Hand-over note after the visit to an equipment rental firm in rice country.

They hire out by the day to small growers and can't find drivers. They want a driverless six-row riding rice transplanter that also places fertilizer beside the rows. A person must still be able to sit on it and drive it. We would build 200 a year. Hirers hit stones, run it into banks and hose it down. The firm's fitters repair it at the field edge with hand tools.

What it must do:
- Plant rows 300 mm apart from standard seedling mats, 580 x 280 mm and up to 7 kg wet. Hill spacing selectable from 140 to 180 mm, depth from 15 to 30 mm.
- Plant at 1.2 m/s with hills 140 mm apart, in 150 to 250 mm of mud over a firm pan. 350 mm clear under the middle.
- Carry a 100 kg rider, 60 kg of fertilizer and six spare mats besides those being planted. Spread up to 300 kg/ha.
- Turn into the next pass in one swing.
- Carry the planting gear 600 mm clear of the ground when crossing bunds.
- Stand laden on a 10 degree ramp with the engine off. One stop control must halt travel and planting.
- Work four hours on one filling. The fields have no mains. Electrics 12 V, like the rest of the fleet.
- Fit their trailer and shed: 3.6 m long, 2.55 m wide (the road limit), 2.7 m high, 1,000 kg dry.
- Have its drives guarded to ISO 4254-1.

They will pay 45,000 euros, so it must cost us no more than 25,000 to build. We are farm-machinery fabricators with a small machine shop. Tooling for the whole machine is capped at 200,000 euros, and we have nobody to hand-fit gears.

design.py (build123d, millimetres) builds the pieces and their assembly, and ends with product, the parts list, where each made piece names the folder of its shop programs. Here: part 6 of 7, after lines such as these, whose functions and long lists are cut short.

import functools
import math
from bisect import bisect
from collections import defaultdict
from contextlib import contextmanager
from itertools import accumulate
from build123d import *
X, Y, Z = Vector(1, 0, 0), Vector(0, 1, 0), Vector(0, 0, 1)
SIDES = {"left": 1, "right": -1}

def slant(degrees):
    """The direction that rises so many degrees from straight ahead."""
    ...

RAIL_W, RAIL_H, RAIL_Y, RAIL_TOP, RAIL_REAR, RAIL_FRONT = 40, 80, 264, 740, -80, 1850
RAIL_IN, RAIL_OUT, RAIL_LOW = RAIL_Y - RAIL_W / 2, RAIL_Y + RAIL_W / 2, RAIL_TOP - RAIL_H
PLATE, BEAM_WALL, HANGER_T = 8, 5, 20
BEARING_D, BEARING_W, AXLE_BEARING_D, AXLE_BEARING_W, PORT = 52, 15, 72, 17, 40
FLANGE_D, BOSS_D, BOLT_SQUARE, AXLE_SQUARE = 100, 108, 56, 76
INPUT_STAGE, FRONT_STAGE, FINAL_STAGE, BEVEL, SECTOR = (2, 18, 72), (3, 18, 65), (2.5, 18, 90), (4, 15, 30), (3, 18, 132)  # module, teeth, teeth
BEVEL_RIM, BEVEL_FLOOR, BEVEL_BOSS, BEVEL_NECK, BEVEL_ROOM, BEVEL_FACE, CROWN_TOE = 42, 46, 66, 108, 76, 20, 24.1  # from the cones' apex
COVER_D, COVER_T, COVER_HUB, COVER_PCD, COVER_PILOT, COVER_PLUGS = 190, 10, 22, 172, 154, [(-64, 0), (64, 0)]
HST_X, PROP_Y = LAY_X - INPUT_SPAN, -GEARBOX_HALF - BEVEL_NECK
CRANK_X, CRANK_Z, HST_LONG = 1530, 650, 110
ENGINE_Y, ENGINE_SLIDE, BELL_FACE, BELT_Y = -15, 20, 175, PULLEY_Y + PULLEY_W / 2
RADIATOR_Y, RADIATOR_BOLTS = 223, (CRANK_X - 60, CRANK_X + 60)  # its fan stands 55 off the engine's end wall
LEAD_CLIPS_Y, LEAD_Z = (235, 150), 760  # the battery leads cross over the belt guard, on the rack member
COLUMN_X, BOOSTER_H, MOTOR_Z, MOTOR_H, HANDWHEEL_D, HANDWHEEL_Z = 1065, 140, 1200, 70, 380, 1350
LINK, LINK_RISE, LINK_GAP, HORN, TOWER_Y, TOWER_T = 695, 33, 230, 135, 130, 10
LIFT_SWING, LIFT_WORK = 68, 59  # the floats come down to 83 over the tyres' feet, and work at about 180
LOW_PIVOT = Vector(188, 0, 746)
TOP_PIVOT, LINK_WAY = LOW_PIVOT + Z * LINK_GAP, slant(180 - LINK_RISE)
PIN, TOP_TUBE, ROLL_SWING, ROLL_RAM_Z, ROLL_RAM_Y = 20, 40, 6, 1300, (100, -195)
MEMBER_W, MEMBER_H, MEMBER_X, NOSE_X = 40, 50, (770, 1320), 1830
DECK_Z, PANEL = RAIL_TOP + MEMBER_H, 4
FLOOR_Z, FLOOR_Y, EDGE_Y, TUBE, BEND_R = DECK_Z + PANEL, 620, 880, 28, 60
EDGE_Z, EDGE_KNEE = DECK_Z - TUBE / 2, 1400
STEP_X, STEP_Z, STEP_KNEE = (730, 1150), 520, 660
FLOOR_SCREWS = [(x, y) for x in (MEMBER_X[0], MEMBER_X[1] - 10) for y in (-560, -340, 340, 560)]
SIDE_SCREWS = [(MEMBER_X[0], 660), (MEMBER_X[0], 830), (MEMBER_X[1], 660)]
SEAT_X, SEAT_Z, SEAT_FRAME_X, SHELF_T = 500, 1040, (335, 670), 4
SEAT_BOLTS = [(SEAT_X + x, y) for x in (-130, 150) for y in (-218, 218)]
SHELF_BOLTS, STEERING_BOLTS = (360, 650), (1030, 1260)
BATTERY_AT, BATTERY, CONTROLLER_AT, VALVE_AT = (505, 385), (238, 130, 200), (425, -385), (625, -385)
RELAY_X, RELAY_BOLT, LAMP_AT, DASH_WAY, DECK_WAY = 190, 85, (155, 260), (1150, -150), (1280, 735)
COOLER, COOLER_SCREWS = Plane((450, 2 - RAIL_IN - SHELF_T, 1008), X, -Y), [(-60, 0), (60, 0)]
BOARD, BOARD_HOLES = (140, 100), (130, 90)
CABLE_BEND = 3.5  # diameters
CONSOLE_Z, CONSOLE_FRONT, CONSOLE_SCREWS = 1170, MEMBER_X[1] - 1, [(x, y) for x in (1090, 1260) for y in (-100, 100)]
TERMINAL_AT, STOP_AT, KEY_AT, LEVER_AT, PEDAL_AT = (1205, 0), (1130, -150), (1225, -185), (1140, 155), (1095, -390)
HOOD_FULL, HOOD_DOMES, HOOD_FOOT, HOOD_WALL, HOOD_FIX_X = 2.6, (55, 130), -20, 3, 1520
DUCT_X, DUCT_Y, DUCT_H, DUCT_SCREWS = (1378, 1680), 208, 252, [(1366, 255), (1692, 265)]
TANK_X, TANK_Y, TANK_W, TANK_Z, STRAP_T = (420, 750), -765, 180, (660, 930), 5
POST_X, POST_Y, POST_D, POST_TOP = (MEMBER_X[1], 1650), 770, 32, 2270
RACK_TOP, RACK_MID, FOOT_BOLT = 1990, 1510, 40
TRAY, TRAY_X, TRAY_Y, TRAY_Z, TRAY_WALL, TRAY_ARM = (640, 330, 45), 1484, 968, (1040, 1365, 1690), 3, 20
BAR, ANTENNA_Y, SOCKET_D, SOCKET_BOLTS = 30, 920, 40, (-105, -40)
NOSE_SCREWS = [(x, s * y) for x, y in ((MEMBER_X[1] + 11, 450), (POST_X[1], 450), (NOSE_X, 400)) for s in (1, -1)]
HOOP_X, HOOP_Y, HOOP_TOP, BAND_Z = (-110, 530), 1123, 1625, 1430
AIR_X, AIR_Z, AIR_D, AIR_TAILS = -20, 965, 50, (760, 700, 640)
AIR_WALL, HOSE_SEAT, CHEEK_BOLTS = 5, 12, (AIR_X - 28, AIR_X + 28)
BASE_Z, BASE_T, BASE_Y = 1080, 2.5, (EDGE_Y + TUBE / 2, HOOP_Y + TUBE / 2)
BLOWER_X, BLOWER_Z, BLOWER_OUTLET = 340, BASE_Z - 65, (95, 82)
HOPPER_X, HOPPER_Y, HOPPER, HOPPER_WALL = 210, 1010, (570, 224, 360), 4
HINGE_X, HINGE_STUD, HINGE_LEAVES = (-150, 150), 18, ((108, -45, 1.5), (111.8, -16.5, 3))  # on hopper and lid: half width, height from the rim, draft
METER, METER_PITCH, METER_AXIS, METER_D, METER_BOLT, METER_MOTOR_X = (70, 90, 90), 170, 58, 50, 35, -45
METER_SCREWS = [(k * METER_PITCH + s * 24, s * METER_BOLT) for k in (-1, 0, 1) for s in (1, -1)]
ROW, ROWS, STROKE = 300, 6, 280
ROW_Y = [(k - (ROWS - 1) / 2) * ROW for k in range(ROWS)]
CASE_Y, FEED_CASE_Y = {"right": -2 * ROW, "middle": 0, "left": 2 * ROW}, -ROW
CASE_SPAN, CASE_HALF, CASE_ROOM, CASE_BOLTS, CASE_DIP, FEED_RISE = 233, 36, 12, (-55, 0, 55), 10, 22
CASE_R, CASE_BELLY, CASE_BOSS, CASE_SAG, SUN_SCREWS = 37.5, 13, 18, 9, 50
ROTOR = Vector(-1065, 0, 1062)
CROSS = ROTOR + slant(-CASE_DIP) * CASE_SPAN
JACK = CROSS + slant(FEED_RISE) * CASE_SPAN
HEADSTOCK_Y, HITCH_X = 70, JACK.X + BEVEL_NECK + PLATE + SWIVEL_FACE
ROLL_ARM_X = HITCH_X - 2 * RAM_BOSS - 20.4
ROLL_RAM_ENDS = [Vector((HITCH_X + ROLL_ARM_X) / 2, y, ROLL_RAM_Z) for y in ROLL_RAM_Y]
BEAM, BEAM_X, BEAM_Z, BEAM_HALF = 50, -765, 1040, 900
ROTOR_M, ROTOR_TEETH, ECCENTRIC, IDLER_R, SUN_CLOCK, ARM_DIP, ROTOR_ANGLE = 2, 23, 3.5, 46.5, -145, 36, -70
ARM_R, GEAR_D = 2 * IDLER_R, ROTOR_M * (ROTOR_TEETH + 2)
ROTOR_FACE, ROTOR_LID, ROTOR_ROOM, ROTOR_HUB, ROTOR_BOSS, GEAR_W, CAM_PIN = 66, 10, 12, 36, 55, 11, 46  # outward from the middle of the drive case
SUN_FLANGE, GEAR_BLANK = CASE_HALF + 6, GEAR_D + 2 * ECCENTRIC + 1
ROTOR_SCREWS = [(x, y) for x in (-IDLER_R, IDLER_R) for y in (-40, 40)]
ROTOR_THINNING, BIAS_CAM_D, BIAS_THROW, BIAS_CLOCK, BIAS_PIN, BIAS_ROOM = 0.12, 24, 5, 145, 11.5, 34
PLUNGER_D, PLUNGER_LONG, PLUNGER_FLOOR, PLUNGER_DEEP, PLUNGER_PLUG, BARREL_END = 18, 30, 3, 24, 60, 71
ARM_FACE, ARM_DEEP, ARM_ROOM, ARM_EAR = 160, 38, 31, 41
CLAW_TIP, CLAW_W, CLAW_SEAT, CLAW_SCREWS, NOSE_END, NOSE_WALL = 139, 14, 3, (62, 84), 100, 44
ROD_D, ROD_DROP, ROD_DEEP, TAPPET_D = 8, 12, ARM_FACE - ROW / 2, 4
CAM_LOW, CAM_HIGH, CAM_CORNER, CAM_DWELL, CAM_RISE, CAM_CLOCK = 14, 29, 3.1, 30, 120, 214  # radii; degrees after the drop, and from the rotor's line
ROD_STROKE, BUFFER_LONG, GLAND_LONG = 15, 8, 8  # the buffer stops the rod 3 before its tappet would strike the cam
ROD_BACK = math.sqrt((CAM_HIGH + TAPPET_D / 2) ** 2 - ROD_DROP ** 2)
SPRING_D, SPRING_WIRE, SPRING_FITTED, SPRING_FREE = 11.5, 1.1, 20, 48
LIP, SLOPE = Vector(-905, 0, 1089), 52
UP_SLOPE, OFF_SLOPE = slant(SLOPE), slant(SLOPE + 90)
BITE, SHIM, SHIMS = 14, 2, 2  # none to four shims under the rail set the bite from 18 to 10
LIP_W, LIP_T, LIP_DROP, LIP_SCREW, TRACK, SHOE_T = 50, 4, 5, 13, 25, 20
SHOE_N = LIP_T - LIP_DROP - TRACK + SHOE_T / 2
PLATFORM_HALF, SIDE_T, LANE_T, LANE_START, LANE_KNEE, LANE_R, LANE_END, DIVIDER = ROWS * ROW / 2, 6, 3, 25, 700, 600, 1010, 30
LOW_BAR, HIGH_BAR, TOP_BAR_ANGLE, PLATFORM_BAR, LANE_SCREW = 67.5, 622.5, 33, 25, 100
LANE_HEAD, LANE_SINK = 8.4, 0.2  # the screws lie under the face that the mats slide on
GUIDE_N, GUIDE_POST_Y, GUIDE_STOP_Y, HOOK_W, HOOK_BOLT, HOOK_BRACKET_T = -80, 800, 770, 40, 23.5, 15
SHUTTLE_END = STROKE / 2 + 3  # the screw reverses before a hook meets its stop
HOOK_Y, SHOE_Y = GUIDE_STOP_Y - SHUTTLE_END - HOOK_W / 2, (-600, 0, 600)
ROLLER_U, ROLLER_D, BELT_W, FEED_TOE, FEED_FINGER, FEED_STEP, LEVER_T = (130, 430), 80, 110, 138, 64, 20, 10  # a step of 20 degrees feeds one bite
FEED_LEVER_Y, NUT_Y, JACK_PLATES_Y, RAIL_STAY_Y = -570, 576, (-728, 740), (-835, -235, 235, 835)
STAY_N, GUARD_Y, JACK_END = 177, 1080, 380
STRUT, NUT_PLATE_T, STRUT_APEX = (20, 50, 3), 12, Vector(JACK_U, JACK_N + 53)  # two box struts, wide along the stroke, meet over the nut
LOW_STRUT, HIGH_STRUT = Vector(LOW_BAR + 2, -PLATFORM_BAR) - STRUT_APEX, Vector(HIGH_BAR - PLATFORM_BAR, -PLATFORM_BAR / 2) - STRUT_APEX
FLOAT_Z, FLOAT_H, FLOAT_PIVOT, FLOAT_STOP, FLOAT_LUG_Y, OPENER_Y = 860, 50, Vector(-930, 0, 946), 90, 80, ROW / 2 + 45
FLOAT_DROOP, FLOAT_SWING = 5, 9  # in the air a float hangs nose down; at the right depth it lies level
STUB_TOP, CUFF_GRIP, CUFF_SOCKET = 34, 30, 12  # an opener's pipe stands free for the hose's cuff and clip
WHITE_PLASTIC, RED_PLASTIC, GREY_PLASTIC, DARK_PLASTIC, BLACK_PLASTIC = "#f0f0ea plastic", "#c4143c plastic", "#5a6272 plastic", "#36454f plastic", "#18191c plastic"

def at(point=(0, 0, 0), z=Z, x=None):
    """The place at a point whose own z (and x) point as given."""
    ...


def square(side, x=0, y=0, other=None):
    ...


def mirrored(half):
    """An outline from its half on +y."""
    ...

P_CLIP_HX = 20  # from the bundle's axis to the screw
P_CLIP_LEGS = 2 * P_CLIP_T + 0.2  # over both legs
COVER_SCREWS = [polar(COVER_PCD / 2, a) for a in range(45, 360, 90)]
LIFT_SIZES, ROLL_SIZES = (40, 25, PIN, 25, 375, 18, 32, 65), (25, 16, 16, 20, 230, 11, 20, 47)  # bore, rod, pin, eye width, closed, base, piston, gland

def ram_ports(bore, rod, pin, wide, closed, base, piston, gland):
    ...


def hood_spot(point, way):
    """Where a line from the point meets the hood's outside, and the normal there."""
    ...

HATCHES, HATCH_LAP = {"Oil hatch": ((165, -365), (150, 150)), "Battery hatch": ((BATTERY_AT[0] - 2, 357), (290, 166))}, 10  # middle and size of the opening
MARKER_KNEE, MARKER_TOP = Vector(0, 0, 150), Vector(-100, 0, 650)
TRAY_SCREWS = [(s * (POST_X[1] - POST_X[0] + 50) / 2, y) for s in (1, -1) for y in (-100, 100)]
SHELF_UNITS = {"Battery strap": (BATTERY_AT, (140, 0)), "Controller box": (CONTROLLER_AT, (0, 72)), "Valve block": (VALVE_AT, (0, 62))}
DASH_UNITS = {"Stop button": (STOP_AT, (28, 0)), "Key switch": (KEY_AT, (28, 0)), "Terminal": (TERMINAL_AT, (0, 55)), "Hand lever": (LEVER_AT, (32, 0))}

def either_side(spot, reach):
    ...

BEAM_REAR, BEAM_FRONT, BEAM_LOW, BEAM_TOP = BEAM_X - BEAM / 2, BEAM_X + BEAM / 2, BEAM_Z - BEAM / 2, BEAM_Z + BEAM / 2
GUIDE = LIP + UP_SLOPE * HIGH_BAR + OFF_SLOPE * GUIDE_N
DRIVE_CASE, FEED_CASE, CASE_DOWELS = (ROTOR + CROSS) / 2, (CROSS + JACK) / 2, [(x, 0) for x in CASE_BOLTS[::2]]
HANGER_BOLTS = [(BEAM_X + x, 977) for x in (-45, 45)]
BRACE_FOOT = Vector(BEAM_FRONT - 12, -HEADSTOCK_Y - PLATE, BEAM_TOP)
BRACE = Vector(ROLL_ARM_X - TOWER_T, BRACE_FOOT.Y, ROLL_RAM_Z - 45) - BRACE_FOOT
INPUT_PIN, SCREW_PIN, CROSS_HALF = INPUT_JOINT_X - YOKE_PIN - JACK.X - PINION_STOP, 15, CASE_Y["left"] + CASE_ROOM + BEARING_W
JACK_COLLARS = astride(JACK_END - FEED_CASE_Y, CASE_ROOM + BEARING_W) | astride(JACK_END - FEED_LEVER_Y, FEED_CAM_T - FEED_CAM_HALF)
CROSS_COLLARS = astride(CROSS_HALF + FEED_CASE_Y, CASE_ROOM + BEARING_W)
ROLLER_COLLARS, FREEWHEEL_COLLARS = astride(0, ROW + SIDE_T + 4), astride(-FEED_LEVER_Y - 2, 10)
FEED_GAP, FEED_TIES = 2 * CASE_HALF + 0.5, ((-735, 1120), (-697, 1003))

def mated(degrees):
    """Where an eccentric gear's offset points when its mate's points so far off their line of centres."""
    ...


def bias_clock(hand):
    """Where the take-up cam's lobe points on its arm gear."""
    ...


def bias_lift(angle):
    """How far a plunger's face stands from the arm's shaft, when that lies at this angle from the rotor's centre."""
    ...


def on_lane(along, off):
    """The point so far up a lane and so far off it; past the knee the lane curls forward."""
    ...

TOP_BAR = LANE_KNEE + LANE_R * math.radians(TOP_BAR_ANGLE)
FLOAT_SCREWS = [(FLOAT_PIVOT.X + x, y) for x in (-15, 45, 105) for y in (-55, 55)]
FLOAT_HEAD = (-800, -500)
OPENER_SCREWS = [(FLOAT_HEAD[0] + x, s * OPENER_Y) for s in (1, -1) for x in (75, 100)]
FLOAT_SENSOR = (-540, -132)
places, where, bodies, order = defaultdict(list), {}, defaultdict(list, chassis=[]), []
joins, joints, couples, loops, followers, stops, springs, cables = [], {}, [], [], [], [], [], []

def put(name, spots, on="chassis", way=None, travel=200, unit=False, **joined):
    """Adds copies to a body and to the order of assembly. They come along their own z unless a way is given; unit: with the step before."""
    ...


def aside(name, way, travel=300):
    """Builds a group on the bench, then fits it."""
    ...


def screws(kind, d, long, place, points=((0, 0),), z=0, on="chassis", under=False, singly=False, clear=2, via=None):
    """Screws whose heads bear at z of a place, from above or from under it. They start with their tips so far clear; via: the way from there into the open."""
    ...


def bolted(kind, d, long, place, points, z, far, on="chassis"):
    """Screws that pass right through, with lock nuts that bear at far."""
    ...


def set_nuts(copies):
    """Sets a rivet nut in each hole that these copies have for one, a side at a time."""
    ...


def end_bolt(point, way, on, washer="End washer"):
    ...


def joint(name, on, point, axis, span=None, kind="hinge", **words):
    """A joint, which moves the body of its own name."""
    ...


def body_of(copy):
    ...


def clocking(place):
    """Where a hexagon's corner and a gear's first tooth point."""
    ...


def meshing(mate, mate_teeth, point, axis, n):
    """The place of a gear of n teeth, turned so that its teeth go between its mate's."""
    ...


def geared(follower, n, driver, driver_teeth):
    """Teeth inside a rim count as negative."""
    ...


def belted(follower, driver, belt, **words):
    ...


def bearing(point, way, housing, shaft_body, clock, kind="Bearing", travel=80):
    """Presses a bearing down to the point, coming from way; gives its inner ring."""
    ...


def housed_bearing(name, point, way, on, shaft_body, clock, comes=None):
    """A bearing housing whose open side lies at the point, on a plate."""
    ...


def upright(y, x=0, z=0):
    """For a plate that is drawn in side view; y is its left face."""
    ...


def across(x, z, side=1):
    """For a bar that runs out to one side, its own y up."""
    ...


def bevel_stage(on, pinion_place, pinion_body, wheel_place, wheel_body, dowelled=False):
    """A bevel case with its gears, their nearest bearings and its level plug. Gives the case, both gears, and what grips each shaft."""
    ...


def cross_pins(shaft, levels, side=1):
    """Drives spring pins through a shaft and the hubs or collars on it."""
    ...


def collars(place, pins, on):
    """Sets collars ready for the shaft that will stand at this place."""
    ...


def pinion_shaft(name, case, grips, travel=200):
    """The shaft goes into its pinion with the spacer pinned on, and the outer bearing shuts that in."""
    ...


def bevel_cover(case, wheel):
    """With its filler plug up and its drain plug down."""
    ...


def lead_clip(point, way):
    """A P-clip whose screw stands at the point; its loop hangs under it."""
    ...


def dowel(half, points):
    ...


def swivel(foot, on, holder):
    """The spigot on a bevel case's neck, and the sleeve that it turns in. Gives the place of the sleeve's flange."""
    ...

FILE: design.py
def build_deck_frame():
    level = DECK_Z - MEMBER_H / 2
    with aside("deck frame", Z, 800):
        members = [put(name, across(x, level)) for name, x in zip(("Rear member", "Rack member"), MEMBER_X)]
        floor, outriggers = put("Floor plate", Pos(0, 0, DECK_Z - 3), weld=members), []
        for s in (1, -1):
            out = Y * s
            put("Deck stringer", at((0, s * (FLOOR_Y + 11), DECK_Z - 12.5), X), way=Z, weld=[*members, floor])
            edge = put("Edge tube", at((0, 0, EDGE_Z), Z * s), way=out, weld=members)
            outriggers.append(put("Outrigger", across(POST_X[1], level, s), way=X, weld=edge))
            put("Nose stringer", [at((0, s * y, DECK_Z - 12.5), X) for y in (400, 545)], way=Z, weld=[members[1], outriggers[-1]])
            step = put("Step hoop", Pos(0, s * EDGE_Y, 0), way=-Z, weld=edge)
            put("Step tread", at((sum(STEP_X) / 2 + 12, s * EDGE_Y, STEP_Z + 12.5), Z, Y), travel=50, weld=step)
            foot = put("Foot pad", at((AIR_X, s * RAIL_Y, RAIL_TOP), Z, Y))
            post = put("Air post", Pos(AIR_X, s * RAIL_Y, 0), weld=foot)
            put("Post cheek", upright(s * (RAIL_IN - PLATE / 2) + PLATE / 2), way=-out, weld=[foot, post])
            pipe = put("Air pipe", across(AIR_X, AIR_Z, s), way=Z, weld=post)
            base = put("Hopper base", at((HOPPER_X, 0, 0), Z, out), weld=pipe)
            rail = put("Inner hoop", Pos(0, s * EDGE_Y, 0), way=-out, travel=60, weld=[base, step])
            hoops = put("Outer hoop", [at((x, 0, 0), Z, X * s) for x in HOOP_X], way=out, weld=[base, rail])
            put("Hopper band", at((0, s * (HOOP_Y + 17.5), BAND_Z), X), way=out, weld=hoops)
            put("Hopper band", at((0, s * (EDGE_Y - TUBE / 2 - 5), BAND_Z), X), way=-out, weld=rail)
    set_nuts([*members, *outriggers, put("Nose member", across(NOSE_X, level), way=Z)])
    for y in LEAD_CLIPS_Y:
        point = Vector(MEMBER_X[1] + MEMBER_W / 2, y, LEAD_Z + P_CLIP_HX)
        lead_clip(point, X)
        screws("Cap screw", 6, 16, at(point, X), z=P_CLIP_LEGS)
    screws("Cap screw", 8, 20, Pos(0, 0, RAIL_TOP + 3), [(x, s * RAIL_Y) for x in (*MEMBER_X, POST_X[1], NOSE_X) for s in (1, -1)])
    screws("Hex bolt", 8, 25, Pos(AIR_X, 0, RAIL_TOP + PLATE), square(2 * FOOT_BOLT, other=2 * RAIL_Y))
    for out in (Y, -Y):
        bolted("Hex bolt", 10, 60, at(out * RAIL_IN + Z * (RAIL_TOP - RAIL_H / 2), -out), [(x, 0) for x in CHEEK_BOLTS], PLATE, -RAIL_W)


def build_supply():
    """Tank, battery, valves and controller."""
    with aside("fuel tank", [X * -40, Z * -200]):
        tank = put("Fuel tank", Pos(0, TANK_Y, 0))
        put("Tank strap", Pos(0, TANK_Y, 0), way=-Y)
        put("Tank cap", Pos(TANK_X[1] - 70, TANK_Y, TANK_Z[1]), weld=tank)
    screws("Button screw", 6, 20, Pos(MEMBER_X[0], TANK_Y, DECK_Z + STRAP_T))
    screws("Button screw", 6, 20, Pos(MEMBER_X[0], TANK_Y, RAIL_TOP - STRAP_T), under=True)
    for name, s in (("Relay box", 1), ("Oil tank", -1)):
        screws("Cap screw", 8, 20, where[put(name, Pos(RELAY_X, s * RAIL_Y, RAIL_TOP))], either_side((0, 0), (RELAY_BOLT, 0)), 5)
    shelf = Pos(0, 0, RAIL_TOP + SHELF_T)
    set_nuts(put("Seat frame", at(x=Y), travel=400))
    screws("Cap screw", 8, 20, shelf, [(x, s * RAIL_Y) for x in SHELF_BOLTS for s in (1, -1)])
    put("Battery", shelf * Pos(*BATTERY_AT))
    for (name, (spot, reach)), foot in zip(SHELF_UNITS.items(), (2, 4, 8)):
        put(name, shelf * Pos(*spot), travel=300)
        screws("Cap screw", 6, 20, shelf, either_side(spot, reach), foot)
    box = shelf * Pos(*CONTROLLER_AT)
    put("Controller board", box * Pos(0, 0, 12))
    screws("Cap screw", 3, 8, box, square(BOARD_HOLES[0], other=BOARD_HOLES[1]), 13.6)
    put("Controller lid", box * Pos(0, 0, 48))
    screws("Cap screw", 4, 10, box, square(158, other=108), 52)
    screws("Cap screw", 6, 20, where[put("Oil cooler", COOLER.location)], COOLER_SCREWS, 3)


def build_covers():
    deck, floor, dash = Pos(0, 0, DECK_Z), Pos(0, 0, FLOOR_Z), Pos(0, 0, CONSOLE_Z)
    set_nuts(put("Rear cover", Pos(), travel=400))
    for name, (middle, (long, _)) in HATCHES.items():
        lid = where[put(name, Pos(*middle, SEAT_Z + PANEL + 0.1))]
        put("Thumb screw", [lid * Pos(s * (long / 2 + HATCH_LAP), 0, PANEL) for s in (1, -1)], travel=20)
    put("Seat", Pos(SEAT_X, 0, SEAT_Z + PANEL))
    screws("Cap screw", 8, 25, Pos(0, 0, SEAT_Z + PANEL + 4), SEAT_BOLTS)
    with aside("floor and console", Z, 600):
        set_nuts(put("Console", Pos()))
        set_nuts(put("Floor panel", deck, way=-Z))
        screws("Button screw", 5, 16, deck, CONSOLE_SCREWS, under=True)
        for name, (spot, reach) in {**DASH_UNITS, "Pedal": (PEDAL_AT, (0, 62))}.items():
            place = (dash if name in DASH_UNITS else floor) * Pos(*spot)
            put(name, place)
            screws("Button screw", 5, 16, place, either_side((0, 0), reach), 4)
    screws("Button screw", 6, 20, floor, FLOOR_SCREWS)
    motor = at((COLUMN_X, 0, MOTOR_Z), Z, clocking(where["Column shaft-1"]))
    put("Steering motor", at(motor.position))
    put("Steering rotor", motor, "steering", unit=True, press="Column shaft-1")
    screws("Cap screw", 8, 70, at(motor.position), square(BOLT_SQUARE), MOTOR_H - 9)
    put("Steering wheel", motor * Pos(0, 0, MOTOR_H + 2), "steering")
    end_bolt(motor.position + Z * (MOTOR_H + 42), Z, "steering")
    with aside("nose", Z, 700):
        set_nuts(put("Front deck", deck))
        put("Radiator duct", floor)
        screws("Button screw", 5, 16, floor, DUCT_SCREWS, 1.5)
        hood = put("Hood", floor, travel=320)
        set_nuts(hood)
        for name, way in (("Visor", Z), ("Grille left", Y), ("Grille right", -Y), ("Headlamp left", X), ("Headlamp right", X)):
            put(name, floor, way=way, glue=hood)
        for s in (1, -1):
            put("Hood bracket", at((HOOD_FIX_X, 0, FLOOR_Z), Z, Y * s), way=Y * s)
            screws("Button screw", 5, 16, floor, either_side((HOOD_FIX_X, s * 345), (30, 0)), 2)
            screws("Button screw", 5, 16, floor * at(*hood_spot((HOOD_FIX_X, s * 400, 30), Y)), z=2)
        with aside("marker", Z):
            rod = put("Marker rod", floor * Pos(1925, 0), weld=put("Marker foot", floor * Pos(1925, 0)))
            put("Marker tip", where[rod] * at(MARKER_TOP, MARKER_TOP - MARKER_KNEE), press=rod)
        screws("Button screw", 5, 16, floor, either_side((1925, 0), (0, 26)), 4)
    screws("Button screw", 6, 20, floor, NOSE_SCREWS)
    put("Side deck", [deck, at((0, 0, DECK_Z + 3), -Z)])
    screws("Button screw", 6, 20, deck, mirrored(SIDE_SCREWS), 3)
    for number, (x, y) in enumerate(mirrored([DECK_WAY]), 1):
        put("Grommet", deck * Pos(x, y, 3), travel=10, snap=f"Side deck-{number}")


def build_racks():
    for side, s in SIDES.items():
        frame = Pos(0, s * POST_Y, 0)
        with aside(f"{side} rack", Z):
            feet = put("Foot pad", [frame * Pos(x, 0, DECK_Z) for x in POST_X])
            post = put("Rack post", frame * Pos(POST_X[0], 0), weld=feet[0])
            rung = put("Rack rung", at((0, s * POST_Y, RACK_MID), X), weld=post)
            hoop = put("Rack hoop", frame, way=X, weld=[feet[1], post, rung])
            for x, leg in ((TRAY_X + TRAY_SCREWS[2][0], post), (TRAY_X + TRAY_SCREWS[0][0], hoop)):
                put("Tray arm", [across(x, z - TRAY_ARM / 2, s) for z in TRAY_Z], weld=leg)
        screws("Hex bolt", 8, 25, frame, [(x, y) for x in POST_X for y in (-FOOT_BOLT, FOOT_BOLT)], DECK_Z + PLATE)
        for z in TRAY_Z:
            level = Pos(TRAY_X, s * TRAY_Y, z)
            put("Spare tray", level * Rot(180, 0, 0), way=Y * s, travel=400)
            screws("Tapping screw", 4.8, 13, level, TRAY_SCREWS, TRAY_WALL, singly=True, clear=TRAY[2])
    top = Pos(POST_X[0], 0, POST_TOP)
    with aside("antenna bar", Z):
        bar = put("Crossbar", across(POST_X[0], POST_TOP + BAR / 2))
        for s in (1, -1):
            socket = put("Crossbar socket", top * Pos(0, s * POST_Y), way=-Z, weld=bar)
            put("Crossbar gusset", top * at((s * 1.5, s * (POST_Y - 20), 0), X * -s, Y * -s), way=-Z, weld=[bar, socket])
        put("Antenna", [top * Pos(0, s * ANTENNA_Y, BAR) for s in (1, -1)])
        put("Antenna bolt", [top * at((0, s * ANTENNA_Y, 0), -Z) for s in (1, -1)])
        put("Camera", top * Pos(0, 0, BAR))
        screws("Cap screw", 6, 40, top, [(0, 22), (0, -22)], under=True)
    bolted("Hex bolt", 8, 50, top * at(z=X), [(s * POST_Y, z) for s in (1, -1) for z in SOCKET_BOLTS], SOCKET_D / 2, -SOCKET_D / 2)


def build_fertilizer():
    for number, (side, s) in enumerate(SIDES.items(), 1):
        out, base, pipe = Y * s, Pos(HOPPER_X, s * HOPPER_Y, BASE_Z), f"Air pipe-{number}"
        axis = Vector(0, s * HOPPER_Y, BASE_Z + METER_AXIS)
        name = joint(f"meter {side}", "chassis", axis + X * HOPPER_X, X)
        put("Pipe plug", at((AIR_X, s * (BASE_Y[1] + 10), AIR_Z), out), travel=20, press=pipe)
        put("Pipe plug", at((AIR_X, s * (RAIL_IN - 10), AIR_Z), -out), travel=20, press=pipe)
        put("Hose coupling", [Pos(AIR_X, s * y, AIR_Z + AIR_D / 2) for y in AIR_TAILS], travel=20)
        for fitting, way in (("Hose coupling", X), ("Hole plug", -X)):
            put(fitting, at(Vector(AIR_X, s * (BASE_Y[0] - BLOWER_OUTLET[1]), AIR_Z) + way * (AIR_D / 2), way), travel=20)
        with aside(f"{side} meters", Z, 100):
            rollers = []
            for k in (-1, 0, 1):
                place = base * Pos(k * METER_PITCH, 0)
                put("Meter body", place)
                rollers.append(put("Meter roller", place * at((0, 0, METER_AXIS), X), name, travel=80))
                for way in (Y, -Y):
                    put("Hose coupling", place * at(way * (METER[1] / 2) + Z * 15, way))
            put("Meter motor", Pos(METER_MOTOR_X, s * HOPPER_Y, BASE_Z))
            output = put("Meter output", at(axis + X * METER_MOTOR_X, X), name, unit=True)
            put("Meter shaft", at(axis, X), name, travel=550, press=[output, *rollers])
        bolted("Cap screw", 6, 16, Pos(METER_MOTOR_X, s * HOPPER_Y, BASE_Z), either_side((0, 0), (0, METER_BOLT)), 5, -BASE_T)
        hopper = put("Hopper", base * at((0, 0, METER[2]), Z, X * s), travel=500)
        put("Hopper washer", [base * Pos(x, y, METER[2] + HOPPER_WALL) for x, y in METER_SCREWS], travel=20)
        bolted("Cap screw", 6, 110, base, METER_SCREWS, METER[2] + HOPPER_WALL + 1.6, -BASE_T)
        lid = put("Hopper lid", where[hopper] * Pos(0, 0, HOPPER[2]), rests=hopper)
        put("Lid hinge", [where[lid] * Pos(x, 0) for x in HINGE_X], way=out, travel=40, press=[hopper, lid])
        for way in (X, -X):
            put("Lid latch", base * at((0, 0, METER[2] + HOPPER[2]), Z, way), way=[way * 22, Z * -90, way * 60], press=hopper)
        blower = at((BLOWER_X, s * BASE_Y[0], BLOWER_Z), -out)
        put("Blower", blower, travel=50)
        bolted("Cap screw", 6, 16, blower, either_side((0, 0), (70, 0)), 4, -BASE_T)


def chain_case(name, middle, along, ends, way):
    """Two halves round a chain. ends: the body and clocking of the rear and the front shaft. Gives the halves, what grips each shaft, and the chain."""
    axes = [middle + along * (k * CASE_SPAN / 2) for k in (-1, 1)]
    seated = lambda half, side: [bearing(p + side * (CASE_ROOM + BEARING_W), -side, half, *end) for p, end in zip(axes, ends)]
    with aside(name, way):
        left = put("Chain case half", at(middle, -Y, along), "planter roll")
        first = seated(left, Y)
        wheels = [put("Sprocket", at(p, -Y, clock), on) for p, (on, clock) in zip(axes, ends)]
        loop = put("Case chain", at(axes[0], -Y, along), "planter roll", "wound")
        put("Chain tensioner", at(middle, along.cross(Y), along), "planter roll", -Y, 30)
        dowel(left, CASE_DOWELS)
        with aside(f"right half of the {name}", -Y):
            right = put("Chain case half", at(middle, Y, -along), "planter roll")
            second = seated(right, -Y)
    return {1: left, -1: right}, [list(grips) for grips in zip(wheels, first, second)], loop


def planting_arm(name, rotor, case, sun, centre, out, angle):
    """The arm whose shaft lies at that angle from the rotor's centre, with its gears, cam, push rod and claw."""
    first = mated(SUN_CLOCK - angle)
    rise = angle + mated(first) - SUN_CLOCK - ARM_DIP
    hand, ahead, up = "left" if out.Y > 0 else "right", slant(rise), slant(90 + rise)
    shaft, spot = centre + slant(angle) * ARM_R, centre + slant(angle) * IDLER_R + out * ROTOR_FACE
    put("Idler pin", at(spot + out * 0.5, out), rotor, -out, press=case)
    idler = put("Idler gear", at(spot, out, slant(angle + first)) * Pos(ECCENTRIC, 0), joint(f"idler {name}", rotor, spot + out * 6, Y), -out)
    place, line = at(shaft + out * ARM_FACE, out, ahead), shaft + out * (ROW / 2) - up * ROD_DROP
    rod_body = joint(f"push rod {name}", joint(f"arm {name}", rotor, shaft + out * 100, Y), line + ahead * 38, ahead, [0, ROD_STROKE], "slide")
    on = f"arm {name}"
    with aside(f"housing of {on}", out, 60):
        housing = put(f"Arm housing {hand}", place, on)
        put("Arm seal", place * Pos(0, 0, -ARM_DEEP), on, -out, 10, press=housing)
    cam = put(f"Arm cam {hand}", at(shaft, out, slant(angle + CAM_CLOCK)), rotor, press=case)
    put("Cam pin", at(shaft + out * (ROTOR_FACE + CAM_PIN) + slant(angle) * 6.8, slant(angle)), rotor, travel=14, press=[case, cam])
    spring = put("Push spring", at(line + ahead * NOSE_WALL, ahead), on, travel=60)
    with aside(rod_body, ahead, 136):
        rod = put("Push rod", at(line - ahead * ROD_BACK, ahead, out), rod_body)
        collar = put("Rod collar", at(line + ahead * (NOSE_WALL + SPRING_FITTED), ahead), rod_body, travel=70, press=rod)
    buffer = put("Rod buffer", at(line + ahead * (NOSE_END - GLAND_LONG - BUFFER_LONG), ahead), on, travel=40, press=housing)
    put("Rod gland", at(line + ahead * NOSE_END, ahead), on, travel=30, press=housing)
    stops.append({"joint": rod_body, "at": ROD_STROKE, "between": [collar, buffer]})
    tappet = put("Tappet", at(line - ahead * ROD_BACK - out * 17, out), rod_body, press=rod)
    put("Push fork", at(line + ahead * (CLAW_TIP - 10 - ROD_STROKE), ahead, Y), rod_body, travel=10, press=rod)
    claw = at(shaft + out * (ROW / 2) + up * CLAW_SEAT, up, ahead)
    put("Claw", claw, on, travel=10)
    screws("Cap screw", 4, 10, claw, [(x, 0) for x in CLAW_SCREWS], 2, on)
    put("Arm cap", place * Rot(180, 0, 0), on, out, 40)
    screws("Cap screw", 5, 16, place, either_side((0, 0), (0, ARM_EAR)), 6, on)
    with aside(f"gear of {on}", -out):
        gear = put(f"Arm gear {hand}", at(shaft + out * ROTOR_FACE, out, slant(angle + mated(first))), on)
        lobe = where[gear] * Rot(0, 0, bias_clock(-out.Y))
        eccentric = put("Takeup cam", lobe * Pos(BIAS_THROW, 0, ROTOR_ROOM - 0.2), on)
        put("Spring pin", lobe * Pos(BIAS_PIN, 0, 15), on, -out, 32, press=[gear, eccentric])
    barrel, way = shaft + out * (ROTOR_FACE + PLUNGER_DEEP), slant(angle + 90 * out.Y)
    face, stroke = barrel + way * bias_lift(angle), [BIAS_CAM_D / 2 + s * BIAS_THROW - bias_lift(angle) for s in (-1, 1)]
    slide = joint(f"plunger {name}", rotor, barrel + way * 28, way, stroke, "slide")
    plunger = put("Takeup plunger", at(face, way), slide, travel=70)
    coil = put("Takeup spring long" if angle == ROTOR_ANGLE else "Takeup spring short", at(face + way * PLUNGER_FLOOR, way), slide, travel=70)
    put("Takeup plug", at(barrel + way * (PLUNGER_PLUG + 10), way), rotor, travel=15)
    springs.append({"copy": coil, "from": [slide, face + way * PLUNGER_FLOOR], "to": [rotor, barrel + way * PLUNGER_PLUG]})
    put("Spring pin", at(shaft + out * (ARM_FACE + 15), ahead), on, travel=32, press=gear)
    followers.extend({"joint": body_of(driven), "between": [driven, driver], "pushed": True} for driven, driver in ((idler, sun), (gear, idler)))
    followers.append({"joint": rod_body, "between": [tappet, cam], "toward": 1})
    followers.append({"joint": slide, "between": [plunger, eccentric], "toward": -1})
    springs.append({"copy": spring, "from": [on, line + ahead * NOSE_WALL], "to": [rod_body, line + ahead * (NOSE_WALL + SPRING_FITTED)]})


def planting_rotor(row, rotor, shaft, centre, out):
    along, face = slant(ROTOR_ANGLE), centre + out * ROTOR_FACE
    sun = put("Sun gear", at(centre, out, slant(SUN_CLOCK)), "planter roll", travel=90)
    screws("Countersunk screw", 5, 16, at(centre, out, slant(-CASE_DIP)), square(SUN_SCREWS), SUN_FLANGE, "planter roll", clear=90, via=X * -250)
    put("Rotor seal", at(face - out * ROTOR_LID, out), "planter roll", travel=8, press=sun)
    put("Rotor lid", at(face, -out, along), rotor, out, 60)
    with aside(f"rotor {row}", out, 60):
        case = put("Rotor case", at(face, -out, along), rotor, press=shaft)
        for letter, angle in (("a", ROTOR_ANGLE), ("b", ROTOR_ANGLE + 180)):
            planting_arm(f"{row}{letter}", rotor, case, sun, centre, out, angle)
    for x, y in ROTOR_SCREWS:
        screws("Cap screw", 5, 20, where[case], [(x, y)], -10, rotor, True, via=Plane(where[case]).y_dir * math.copysign(150, y))
    end_bolt(face + out * ROTOR_HUB, out, rotor)


def build_platform():
    """Lanes, feed belts and mat stay, on their sliding frame."""
    on, slope = "shuttle", at(LIP, OFF_SLOPE, UP_SLOPE)
    spot = lambda u, y, n: LIP + UP_SLOPE * u + Y * y + OFF_SLOPE * n
    edge_on = lambda u, y, n: at(spot(u, y, n), -Y, UP_SLOPE)
    u, n = on_lane(TOP_BAR, -PLATFORM_BAR / 2 + 8)
    bars = [put("Low bar", edge_on(LOW_BAR, 0, -PLATFORM_BAR / 2), on), put("High bar", edge_on(HIGH_BAR, 0, -PLATFORM_BAR / 2), on), put("Top bar", edge_on(u, 0, n) * Rot(0, 0, -TOP_BAR_ANGLE), on)]
    apex, struts = spot(STRUT_APEX.X, NUT_Y - STRUT[1] / 2, STRUT_APEX.Y), []
    for name, run, bar in (("High strut", HIGH_STRUT, bars[1]), ("Low strut", LOW_STRUT, bars[0])):
        struts.append(put(name, at(apex, UP_SLOPE * run.X + OFF_SLOPE * run.Y, OFF_SLOPE), on, -(UP_SLOPE + OFF_SLOPE).normalized(), weld=[bar, *struts]))
    put("Shuttle arm", edge_on(0, NUT_Y + NUT_PLATE_T, 0), on, Y, weld=struts)
    for s in (1, -1):
        put("Platform side", edge_on(0, s * (PLATFORM_HALF + SIDE_T / 2) + SIDE_T / 2, 0), on, Y * s, weld=bars)
        put("Platform rib", edge_on(0, s * (ROW + SIDE_T / 2) + SIDE_T / 2, 0), on, -OFF_SLOPE, weld=bars[:2])
        put("Hook bracket", slope * Pos(HIGH_BAR + PLATFORM_BAR + HOOK_BRACKET_T / 2, s * HOOK_Y), on, UP_SLOPE, 50, weld=bars[1])
    for y in SHOE_Y:
        shoe = at(spot(LOW_BAR - PLATFORM_BAR / 2, y, SHOE_N), -UP_SLOPE, OFF_SLOPE)
        put("Rail shoe", shoe, on)
        screws("Tapping screw", 4.8, 25, shoe, either_side((0, 0), (0, 18)), 20, on)
    for s in (1, -1):
        hook = put("Guide hook", edge_on(HIGH_BAR, s * HOOK_Y, GUIDE_N), on, -OFF_SLOPE)
        bolted("Hex bolt", 6, 70, at(GUIDE + Y * s * HOOK_Y, -UP_SLOPE, OFF_SLOPE), either_side((0, 0), (HOOK_BOLT, 0)), 20, -PLATFORM_BAR - HOOK_BRACKET_T, on)
        stops.append({"joint": on, "at": s * SHUTTLE_END, "between": [hook, f"Guide stop-{1 if s > 0 else 2}"]})
    pivot, heel = edge_on(ROLLER_U[0], FEED_LEVER_Y, -ROLLER_D / 2), at(spot(LOW_BAR, FEED_LEVER_Y, 0), -OFF_SLOPE)
    joint("feed lever", on, pivot.position, -Y, [0, FEED_STEP + 2])
    with aside("feed lever", -OFF_SLOPE):
        lever = put("Feed lever", pivot * Pos(0, 0, -LEVER_T / 2), "feed lever")
        put("Freewheel outer", pivot * Pos(0, 0, -8), "feed lever", press=lever)
        inner = put("Freewheel inner", pivot * Pos(0, 0, -8), "mat feed", unit=True)
        freewheel = put("Freewheel hub", pivot * Pos(0, 0, -8), "mat feed", Y, press=inner)
        put("Feed screw", heel * Pos(0, 0, PLATFORM_BAR + 45), "feed lever", travel=40)
        put("Lock nut 6", heel * Pos(0, 0, ROLLER_D / 2 + 16), "feed lever", travel=20)
    followers.append({"joint": "feed lever", "between": [lever, "Feed cam-1"], "toward": -1})
    rollers = []
    for name, u, grips in zip(("mat feed", "belt idler"), ROLLER_U, ([freewheel], [])):
        joint(name, on, spot(u, 0, -ROLLER_D / 2), -Y)
        bush = lambda y: at(spot(u, y, -ROLLER_D / 2), Y * y, UP_SLOPE)
        grips += [put("Roller bush", bush(s * (ROW + SIDE_T)), name, travel=30) for s in (1, -1)]
        rollers.append(put("Belt roller", [edge_on(u, y, -ROLLER_D / 2) for y in ROW_Y], name, OFF_SLOPE))
        line, pins = edge_on(u, 0, -ROLLER_D / 2), ROLLER_COLLARS | (FREEWHEEL_COLLARS if freewheel in grips else {})
        collars(line, pins, name)
        shaft = put("Roller shaft", line, name, travel=1900, press=rollers[-1] + grips)
        cross_pins(shaft, pins)
        for s in (1, -1):
            put("Roller bush", bush(s * (PLATFORM_HALF + SIDE_T)), name, press=shaft)
    belts = put("Feed belt", [edge_on(0, y, -ROLLER_D / 2) for y in ROW_Y], on, "wound")
    belted(rollers[1][0], rollers[0][0], belts[0])
    put("Lane", [slope * Pos(0, y) for y in ROW_Y], on)
    put("Lane screw", [slope * Pos(u, y + s * LANE_SCREW, LANE_T - LANE_SINK) for u in (LOW_BAR, HIGH_BAR) for y in ROW_Y for s in (1, -1)], on, travel=15)
    with aside("mat stay", OFF_SLOPE):
        stay = put("Mat stay", slope * Pos(HIGH_BAR, 0), on)
        for s in (1, -1):
            put("Stay foot", edge_on(HIGH_BAR, s * (PLATFORM_HALF + SIDE_T + 2) + 2, 0), on, Y * -s, 20, weld=stay)
        put("Stay wire", [slope * Pos(HIGH_BAR, y) for y in ROW_Y], on, -OFF_SLOPE, weld=stay)
    for s in (1, -1):
        screws("Button screw", 5, 10, at(spot(HIGH_BAR, s * (PLATFORM_HALF + SIDE_T + 4), 0), Y * s, OFF_SLOPE), [(20, 0), (-42, 0)], on=on)


def float_top(y):
    """The place of a hanging float's top face."""
    return Pos(FLOAT_PIVOT) * Rot(0, FLOAT_DROOP, 0) * Pos(Vector(0, y, FLOAT_Z + FLOAT_H) - FLOAT_PIVOT)

def build_planter():
    on = joint("planter roll", "hitch", (HITCH_X - 20, 0, JACK.Z), X, [-ROLL_SWING, ROLL_SWING])
    for name, point, axis in (("planter input", JACK + X * 90, X), ("jack shaft", JACK, Y), ("cross shaft", CROSS, Y)):
        joint(name, on, point, axis)
    joints["propeller shaft"]["after"] = {"lift": -LIFT_WORK, on: 0}
    joint("shuttle", on, GUIDE, Y, [-SHUTTLE_END, SHUTTLE_END], "slide")
    small = at(JACK, X)
    large = meshing(small, BEVEL[1], JACK, -Y, BEVEL[2])
    clock, cheek = clocking(large), FEED_CASE_Y + CASE_HALF
    with aside("planter", -X, 500):
        long_beam = put("Long beam", across(BEAM_X, BEAM_Z), on)
        ties = put("Bridge tie", [upright(cheek, *p) for p in FEED_TIES], on, weld=put("Feed plate", upright(cheek + PLATE), on, weld=long_beam))
        short_beam = put("Short beam", across(BEAM_X, BEAM_Z), on, -Y, weld=put("Bridge plate", upright(cheek - FEED_GAP), on, weld=ties))
        beam = lambda y: long_beam if y > FEED_CASE_Y else short_beam
        for y in CASE_Y.values():
            put("Case plate", upright(y + CASE_HALF + PLATE), on, -X, weld=beam(y))
            put("Float lug", [upright(y + s * (FLOAT_LUG_Y - 1.5 * PLATE) + PLATE / 2) for s in (1, -1)], on, -Z, weld=beam(y))
        for y in JACK_PLATES_Y:
            put("Jack plate", upright(y + 5 * (y > 0)), on, X, weld=beam(y))
        for y in RAIL_STAY_Y:
            put("Rail stay", Pos(0, y, 0), on, weld=beam(y))
        web, neck = put("Gearbox plate", upright(-HEADSTOCK_Y), on, X, weld=long_beam), at(JACK + X * BEVEL_NECK, X, Z)
        put("Headstock plate", neck, on, weld=[web, put("Headstock cheek", upright(HEADSTOCK_Y + PLATE), on, X, weld=long_beam)])
        arm = put("Roll arm", at((ROLL_ARM_X - TOWER_T, 0, ROLL_RAM_Z), X), on, weld=web)
        put("Roll brace", at(BRACE_FOOT, BRACE.cross(Y), BRACE), on, weld=[web, arm, long_beam])
        put("Ram boss", at((ROLL_ARM_X, ROLL_RAM_Y[1], ROLL_RAM_Z), X), on, weld=arm)
        posts = [put("Guide post", Pos(0, s * GUIDE_POST_Y, 0), on, X, weld=beam(s * BEAM_HALF)) for s in (1, -1)]
        with aside("guide bar", Z):
            bar = put("Guide bar", at(GUIDE, Y), on, weld=posts)
            for way in (Y, -Y):
                put("Guide stop", at(GUIDE + way * GUIDE_STOP_Y, way), on, weld=bar)
        set_nuts([long_beam, short_beam])
        sensor = at((ROLL_ARM_X - TOWER_T, -110, ROLL_RAM_Z - 10), -X)
        put("Tilt sensor", sensor, on, travel=20)
        screws("Cap screw", 5, 12, sensor, either_side((0, 0), (25, 0)), 4, on)

        with aside("planter bevel", [X * -9, Z * 200]):
            case, on_input, on_jack = bevel_stage(on, small, "planter input", large, "jack shaft", True)
            on_jack.append(bevel_cover(case, on_jack[0])[1])
        stub = pinion_shaft("Input shaft", case, on_input)
        joins.append([stub, "Cardan yoke-2", "press"])
        sleeve = swivel(neck * Pos(0, 0, PLATE), on, "hitch")
        geared(on_jack[0], BEVEL[2], on_input[0], BEVEL[1])
        halves, (on_cross, grips), loop = chain_case("feed case", FEED_CASE + Y * FEED_CASE_Y, slant(FEED_RISE), (("cross shaft", X), ("jack shaft", clock)), slant(FEED_RISE))
        screws("Cap screw", 8, 80, where[halves[1]], [(x, 0) for x in CASE_BOLTS[1:]], CASE_HALF, on, singly=True, clear=2 * PLATE)
        belted(on_cross[0], grips[0], loop)
        cam = put("Feed cam", at(JACK + Y * FEED_LEVER_Y, clock.cross(Y), -Y), "jack shaft", X)
        screw = put("Shuttle screw", at(JACK, Y, clock), "jack shaft", X)
        nut = put("Shuttle nut", at(JACK + Y * NUT_Y, -Y, OFF_SLOPE), "shuttle", unit=True)
        line = at(JACK + Y * JACK_END, -Y, clock)
        collars(line, JACK_COLLARS, "jack shaft")
        jack = put("Jack shaft", line, "jack shaft", travel=1200, press=[*on_jack, *grips, cam, screw])
        cross_pins(jack, [SCREW_PIN, *JACK_COLLARS])
        joints["shuttle"]["holds_by"] = [nut, screw]
        for y, way, shaft in zip(JACK_PLATES_Y, (-Y, Y), (jack, screw)):
            housing, inner = housed_bearing(f"end bearing of {shaft}", JACK + Y * y + way * 5, way, on, "jack shaft", clock, way * 18)
            joins.append([inner, shaft, "press"])
            screws("Cap screw", 8, 20, at(JACK + Y * y, -way), square(BOLT_SQUARE), on=on)
            if shaft == jack:  # it turns with the rotors, and tells the controller when to open the planting clutch so that the claws park clear
                put("Shaft encoder", where[housing] * Pos(0, 0, 20), on, travel=10, press=housing)

        for number, (place, y) in enumerate(CASE_Y.items()):
            rotor, centre, along = f"rotors {place}", ROTOR + Y * y, slant(ROTOR_ANGLE)
            joint(rotor, on, centre, Y)
            halves, (on_rotor, grips), loop = chain_case(f"{place} drive case", DRIVE_CASE + Y * y, slant(-CASE_DIP), ((rotor, along), ("cross shaft", X)), -X)
            screws("Cap screw", 8, 80, where[halves[1]], [(x, 0) for x in CASE_BOLTS], CASE_HALF, on)
            belted(on_rotor[0], grips[0], loop)
            on_cross += grips
            shaft = put("Rotor shaft", at(centre - Y * (ROTOR_FACE + ROTOR_HUB - 0.2), Y, along), rotor, press=on_rotor)
            for row, s in enumerate((-1, 1), 2 * number + 1):
                planting_rotor(row, rotor, shaft, centre, Y * s)
        line = at(CROSS - Y * CROSS_HALF, Y)
        collars(line, CROSS_COLLARS, "cross shaft")
        cross_pins(put("Cross shaft", line, "cross shaft", travel=1300, press=on_cross), CROSS_COLLARS)
        put("Side guard", [at((0, 0, BEAM_Z), Z * s) for s in (1, -1)], on, X, 80)
        bolted("Hex bolt", 6, 60, Pos(BEAM_X, 0, BEAM_TOP), either_side((0, 0), (0, BEAM_HALF - 25)), 0, -BEAM, on)

        seats, corner = [at(LIP + OFF_SLOPE * LIP_SCREW + Y * y, UP_SLOPE, Y) for y in RAIL_STAY_Y], at(LIP - UP_SLOPE * LIP_T - OFF_SLOPE * LIP_DROP, -Y, UP_SLOPE)
        for k in range(SHIMS, 0, -1):
            put("Rail shim", [place * Pos(0, 0, -LIP_T - k * SHIM) for place in seats], on, travel=15)
        with aside("seedling rail", UP_SLOPE, 200):
            put("Rail track", corner * Pos(LIP_W - TRACK, -TRACK), on, -OFF_SLOPE, weld=put("Seedling rail", corner, on))
        put("Rail screw", seats, on, travel=22)
        with aside("platform", [UP_SLOPE * 45, OFF_SLOPE * 400]):
            build_platform()
        screws("Cap screw", 6, 25, at(JACK + Y * (NUT_Y + NUT_PLATE_T), Y, OFF_SLOPE), either_side((0, 0), (27, 0)), on="shuttle")

        for place, y in CASE_Y.items():
            name, top = joint(f"float {place}", on, FLOAT_PIVOT + Y * (y + FLOAT_LUG_Y + 2), Y, [-FLOAT_SWING, 0]), float_top(y)
            for s in (1, -1):
                put("Float hanger", upright(y + s * (FLOAT_LUG_Y - PLATE / 2) + PLATE / 2), on, -Z)
                screws("Hex bolt", 8, 16, at(Y * y, Y * -s), [(x, s * z) for x, z in HANGER_BOLTS], 2 * PLATE - FLOAT_LUG_Y, on)
            pipes = []
            with aside(name, -Z):
                set_nuts(put("Float", top * Pos(0, 0, -FLOAT_H), name))
                put("Float bracket", top * at(X * FLOAT_PIVOT.X, Z, Y), name)
                screws("Button screw", 5, 16, top, FLOAT_SCREWS, 4, name)
                for side, s in SIDES.items():
                    with aside(f"{side} opener of {name}", Z):
                        edge = top * Pos(FLOAT_HEAD[0], s * OPENER_Y)
                        pipes.append(put("Opener pipe", edge * Pos(-16, 0), name, -X, weld=put("Opener", edge, name)))
                screws("Button screw", 5, 16, top, OPENER_SCREWS, 2, name)
                if not y:
                    put("Tilt sensor", top * Pos(*FLOAT_SENSOR) * Rot(0, 0, 90), name)
                    screws("Button screw", 5, 16, top, either_side(FLOAT_SENSOR, (0, 25)), 4, name)
            for out in (Y, -Y):
                pins = [FLOAT_PIVOT + Y * y + out * FLOAT_LUG_Y + slant(-FLOAT_DROOP) * reach for reach in (0, FLOAT_STOP)]
                put("Float screw", [at(p, out) for p in pins], on, [out * 170, X * -450])
                put("Jam nut 10", [at(p - out * PLATE, -out) for p in pins], on, travel=12)
            for pipe in pipes:
                outlet, up = where[pipe], Plane(where[pipe]).z_dir
                with aside(f"cuff on {pipe}", up, 40):
                    cuff = put("Hose cuff", outlet, name, press=pipe)
                    put("Hose clip", outlet * Pos(0, 0, STUB_TOP - CUFF_GRIP / 2), name, -up, 30, clamp=cuff)
    screws("Cap screw", 8, 20, sleeve, COVER_SCREWS, COVER_T, "hitch")
    cross_pins(stub, [INPUT_PIN])
    put("Ram screw", at(ROLL_RAM_ENDS[1] - X * 10.2, X), on, travel=40)


def load_seedlings():
    for number, tray in enumerate(places["Spare tray"], 1):
        put("Spare mat", Pos(tray.position + Z * TRAY_WALL), travel=60, rests=f"Spare tray-{number}")
    for number, lane in enumerate(places["Lane"], 1):
        put("Lane mat", lane, "shuttle", [OFF_SLOPE * 5, UP_SLOPE * 900], rests=f"Lane-{number}")


def lay(name, d, *route, finish="black rubber"):
    """A cable or hose round the corners of its route. A body's name starts a run that is tied to it; between runs it hangs free."""
    runs, through = [], []
    for item in route if isinstance(route[0], str) else ("chassis", *route):
        runs.append((item, [])) if isinstance(item, str) else runs[-1][1].append(Vector(item))
    for on, points in runs:
        ways = [(b - a).normalized() for a, b in zip(points, points[1:])]
        marks = [(points[0], ways[0])]
        for p, a, b in zip(points[1:], ways, ways[1:]):
            r, half = CABLE_BEND * d, math.radians(a.get_angle(b)) / 2
            crown = [(p + (b - a).normalized() * r * (1 / math.cos(half) - 1), (a + b).normalized())] if half > 0.4 else []
            marks += [(p - a * r * math.tan(half), a), *crown, (p + b * r * math.tan(half), b)] if half > 0.1 else [(p, (a + b).normalized())]
        through += [[on, p, way] for p, way in [*marks, (points[-1], ways[-1])]]
    cables.append({"name": name, "d": d, "finish": finish, "through": through})


def along_link(y):
    """The run that is tied beside the right lower link."""
    return "lower link right", *(LOW_PIVOT + LINK_WAY * u + slant(90 - LINK_RISE) * 45 + Y * y for u in (200, 440))


def lay_hoses():
    tail = BASE_Z + 15
    for side, s in SIDES.items():
        flank = lambda *points: [Vector(x, s * y, z) for x, y, z in points]
        under = lambda u, y, n: LIP + UP_SLOPE * u + Y * s * y + OFF_SLOPE * n
        blown = BASE_Y[0] - BLOWER_OUTLET[1]
        lay(f"blower hose {side}", 24, *flank((BLOWER_X - BLOWER_OUTLET[0], blown, BLOWER_Z), (190, blown, BLOWER_Z), (90, blown, AIR_Z), (AIR_X + AIR_D / 2 + HOSE_SEAT, blown, AIR_Z)), finish=WHITE_PLASTIC)
        for k, (on, y) in enumerate((("middle", OPENER_Y), (side, 2 * ROW - OPENER_Y), (side, 2 * ROW + OPENER_Y))):
            x, port, z = HOPPER_X + (k - 1) * METER_PITCH, METER[1] / 2 + HOSE_SEAT, tail - 28 * k
            lay(f"air hose {side} {k + 1}", 20, *flank((AIR_X, AIR_TAILS[k], AIR_Z + AIR_D / 2 + HOSE_SEAT), (AIR_X, AIR_TAILS[k], tail), (x, 860, tail), (x, HOPPER_Y - port, tail)))
            outside = flank((x, HOPPER_Y + port, tail), (x, 1170, tail), *([(x - 115, 1170, tail), (x - 150 - 40 * k, 1170, z)] if k else []), (-95, 1170, z))
            lane = y - 45 * (k == 1)  # clear of the shuttle struts' stroke
            inside = [*flank((-375, 850, 1440), (-440, 850, 1490))] if k == 2 else [*flank((-345 - 28 * k, 790 + 5 * k, 1400 + 18 * k), (-440 - 20 * k, 745, 1437 + 18 * k), (-440 - 20 * k, lane, 1437 + 18 * k))]
            down = [under(440, 850 if k == 2 else lane, -112), under(200, lane, -112), *flank((BEAM_REAR - 17, lane, BEAM_TOP + 13), (BEAM_REAR - 17, lane + (y - lane) / 3, BEAM_Z - 8))]
            pipe = [(float_top(s * y) * Pos(FLOAT_HEAD[0] - 16, 0, z)).position for z in (STUB_TOP + CUFF_SOCKET, STUB_TOP)]
            lay(f"fertilizer hose {side} {k + 1}", 24, *outside, "planter roll", *inside, *down, f"float {on}", *pipe, finish="#e6e6dc plastic")

    x, y = VALVE_AT
    for k, (name, *far) in enumerate((("pump line", (HST_X, 40, 768), (HST_X, 40, 705)), ("steering feed", (1050, -44, 768)), ("steering return", (1080, -44, 768)))):
        lane = y + 26 - 22 * k
        lay(name, 17, (x + 40, lane, 768), (735, lane, 718), (795, lane, 718), (far[0][0], lane, 768), *far)
    lay("return line", 22, (x - 40, y + 38, 800), COOLER.from_local_coords((85, -160, 24)))
    lay("cooler line", 22, COOLER.from_local_coords((-85, -50, 22)), COOLER.from_local_coords((RELAY_X + 70 - COOLER.origin.X, -50, 22)))
    lay("suction line", 28, (RELAY_X + 45, -320, RAIL_TOP), (320, -320, 685), (600, -320, 685), (725, -300, 612), (725, 40, 630), (HST_X - 35, 40, 675))
    lay("top coolant hose", 24, (CRANK_X - 70, ENGINE_Y + 130, 960), (CRANK_X - 120, RADIATOR_Y - 20, 1015))
    lay("bottom coolant hose", 24, (CRANK_X + 72, ENGINE_Y + 130, 785), (CRANK_X + 110, RADIATOR_Y - 20, 770))
    for k, port in enumerate(ram_ports(*LIFT_SIZES)):
        end = (where["Lift barrel-1"] * Pos(port)).position
        lay(f"lift hose {k + 1}", 10, (x + 10 - 18 * k, y + 50, 800), (x + 10 - 18 * k, y + 72, 800), (end.X - 40 + 150 * k, -200, 950), (end.X, 0, 950), end)
    for k, port in enumerate(ram_ports(*ROLL_SIZES)):
        end, lane, z = (where["Roll barrel-1"] * Pos(port)).position, -162 - 14 * k, 785 - 16 * k
        lay(f"roll hose {k + 1}", 10, (x - 28, y + 50, z), (x - 28, y + 75, z), (540, lane, z + 55), (230, lane, z + 55), *along_link(lane),
            "hitch", (HITCH_X + 70, lane, 1330), (HITCH_X + 70, lane, 1430 - 16 * k), (end.X - 20 * k, end.Y, 1430 - 16 * k), (end.X - 8 * k, end.Y, 1370), "roll barrel", end + Z * 10, end)
    for name, k in (("fuel line", 0), ("fuel return", 9)):
        cap = (TANK_X[1] - 70 - k, TANK_Y + 28, TANK_Z[1] + 26)
        lay(name, 8, cap, (cap[0], -665, cap[2]), (700 - k, -665, 700 - k), (790, -335, 700 - k), (1310, -335, 700 - k), (1310, -300, 640 - k), (1330, -60, 640 - k), (CRANK_X - 125, -60, 660 - k))
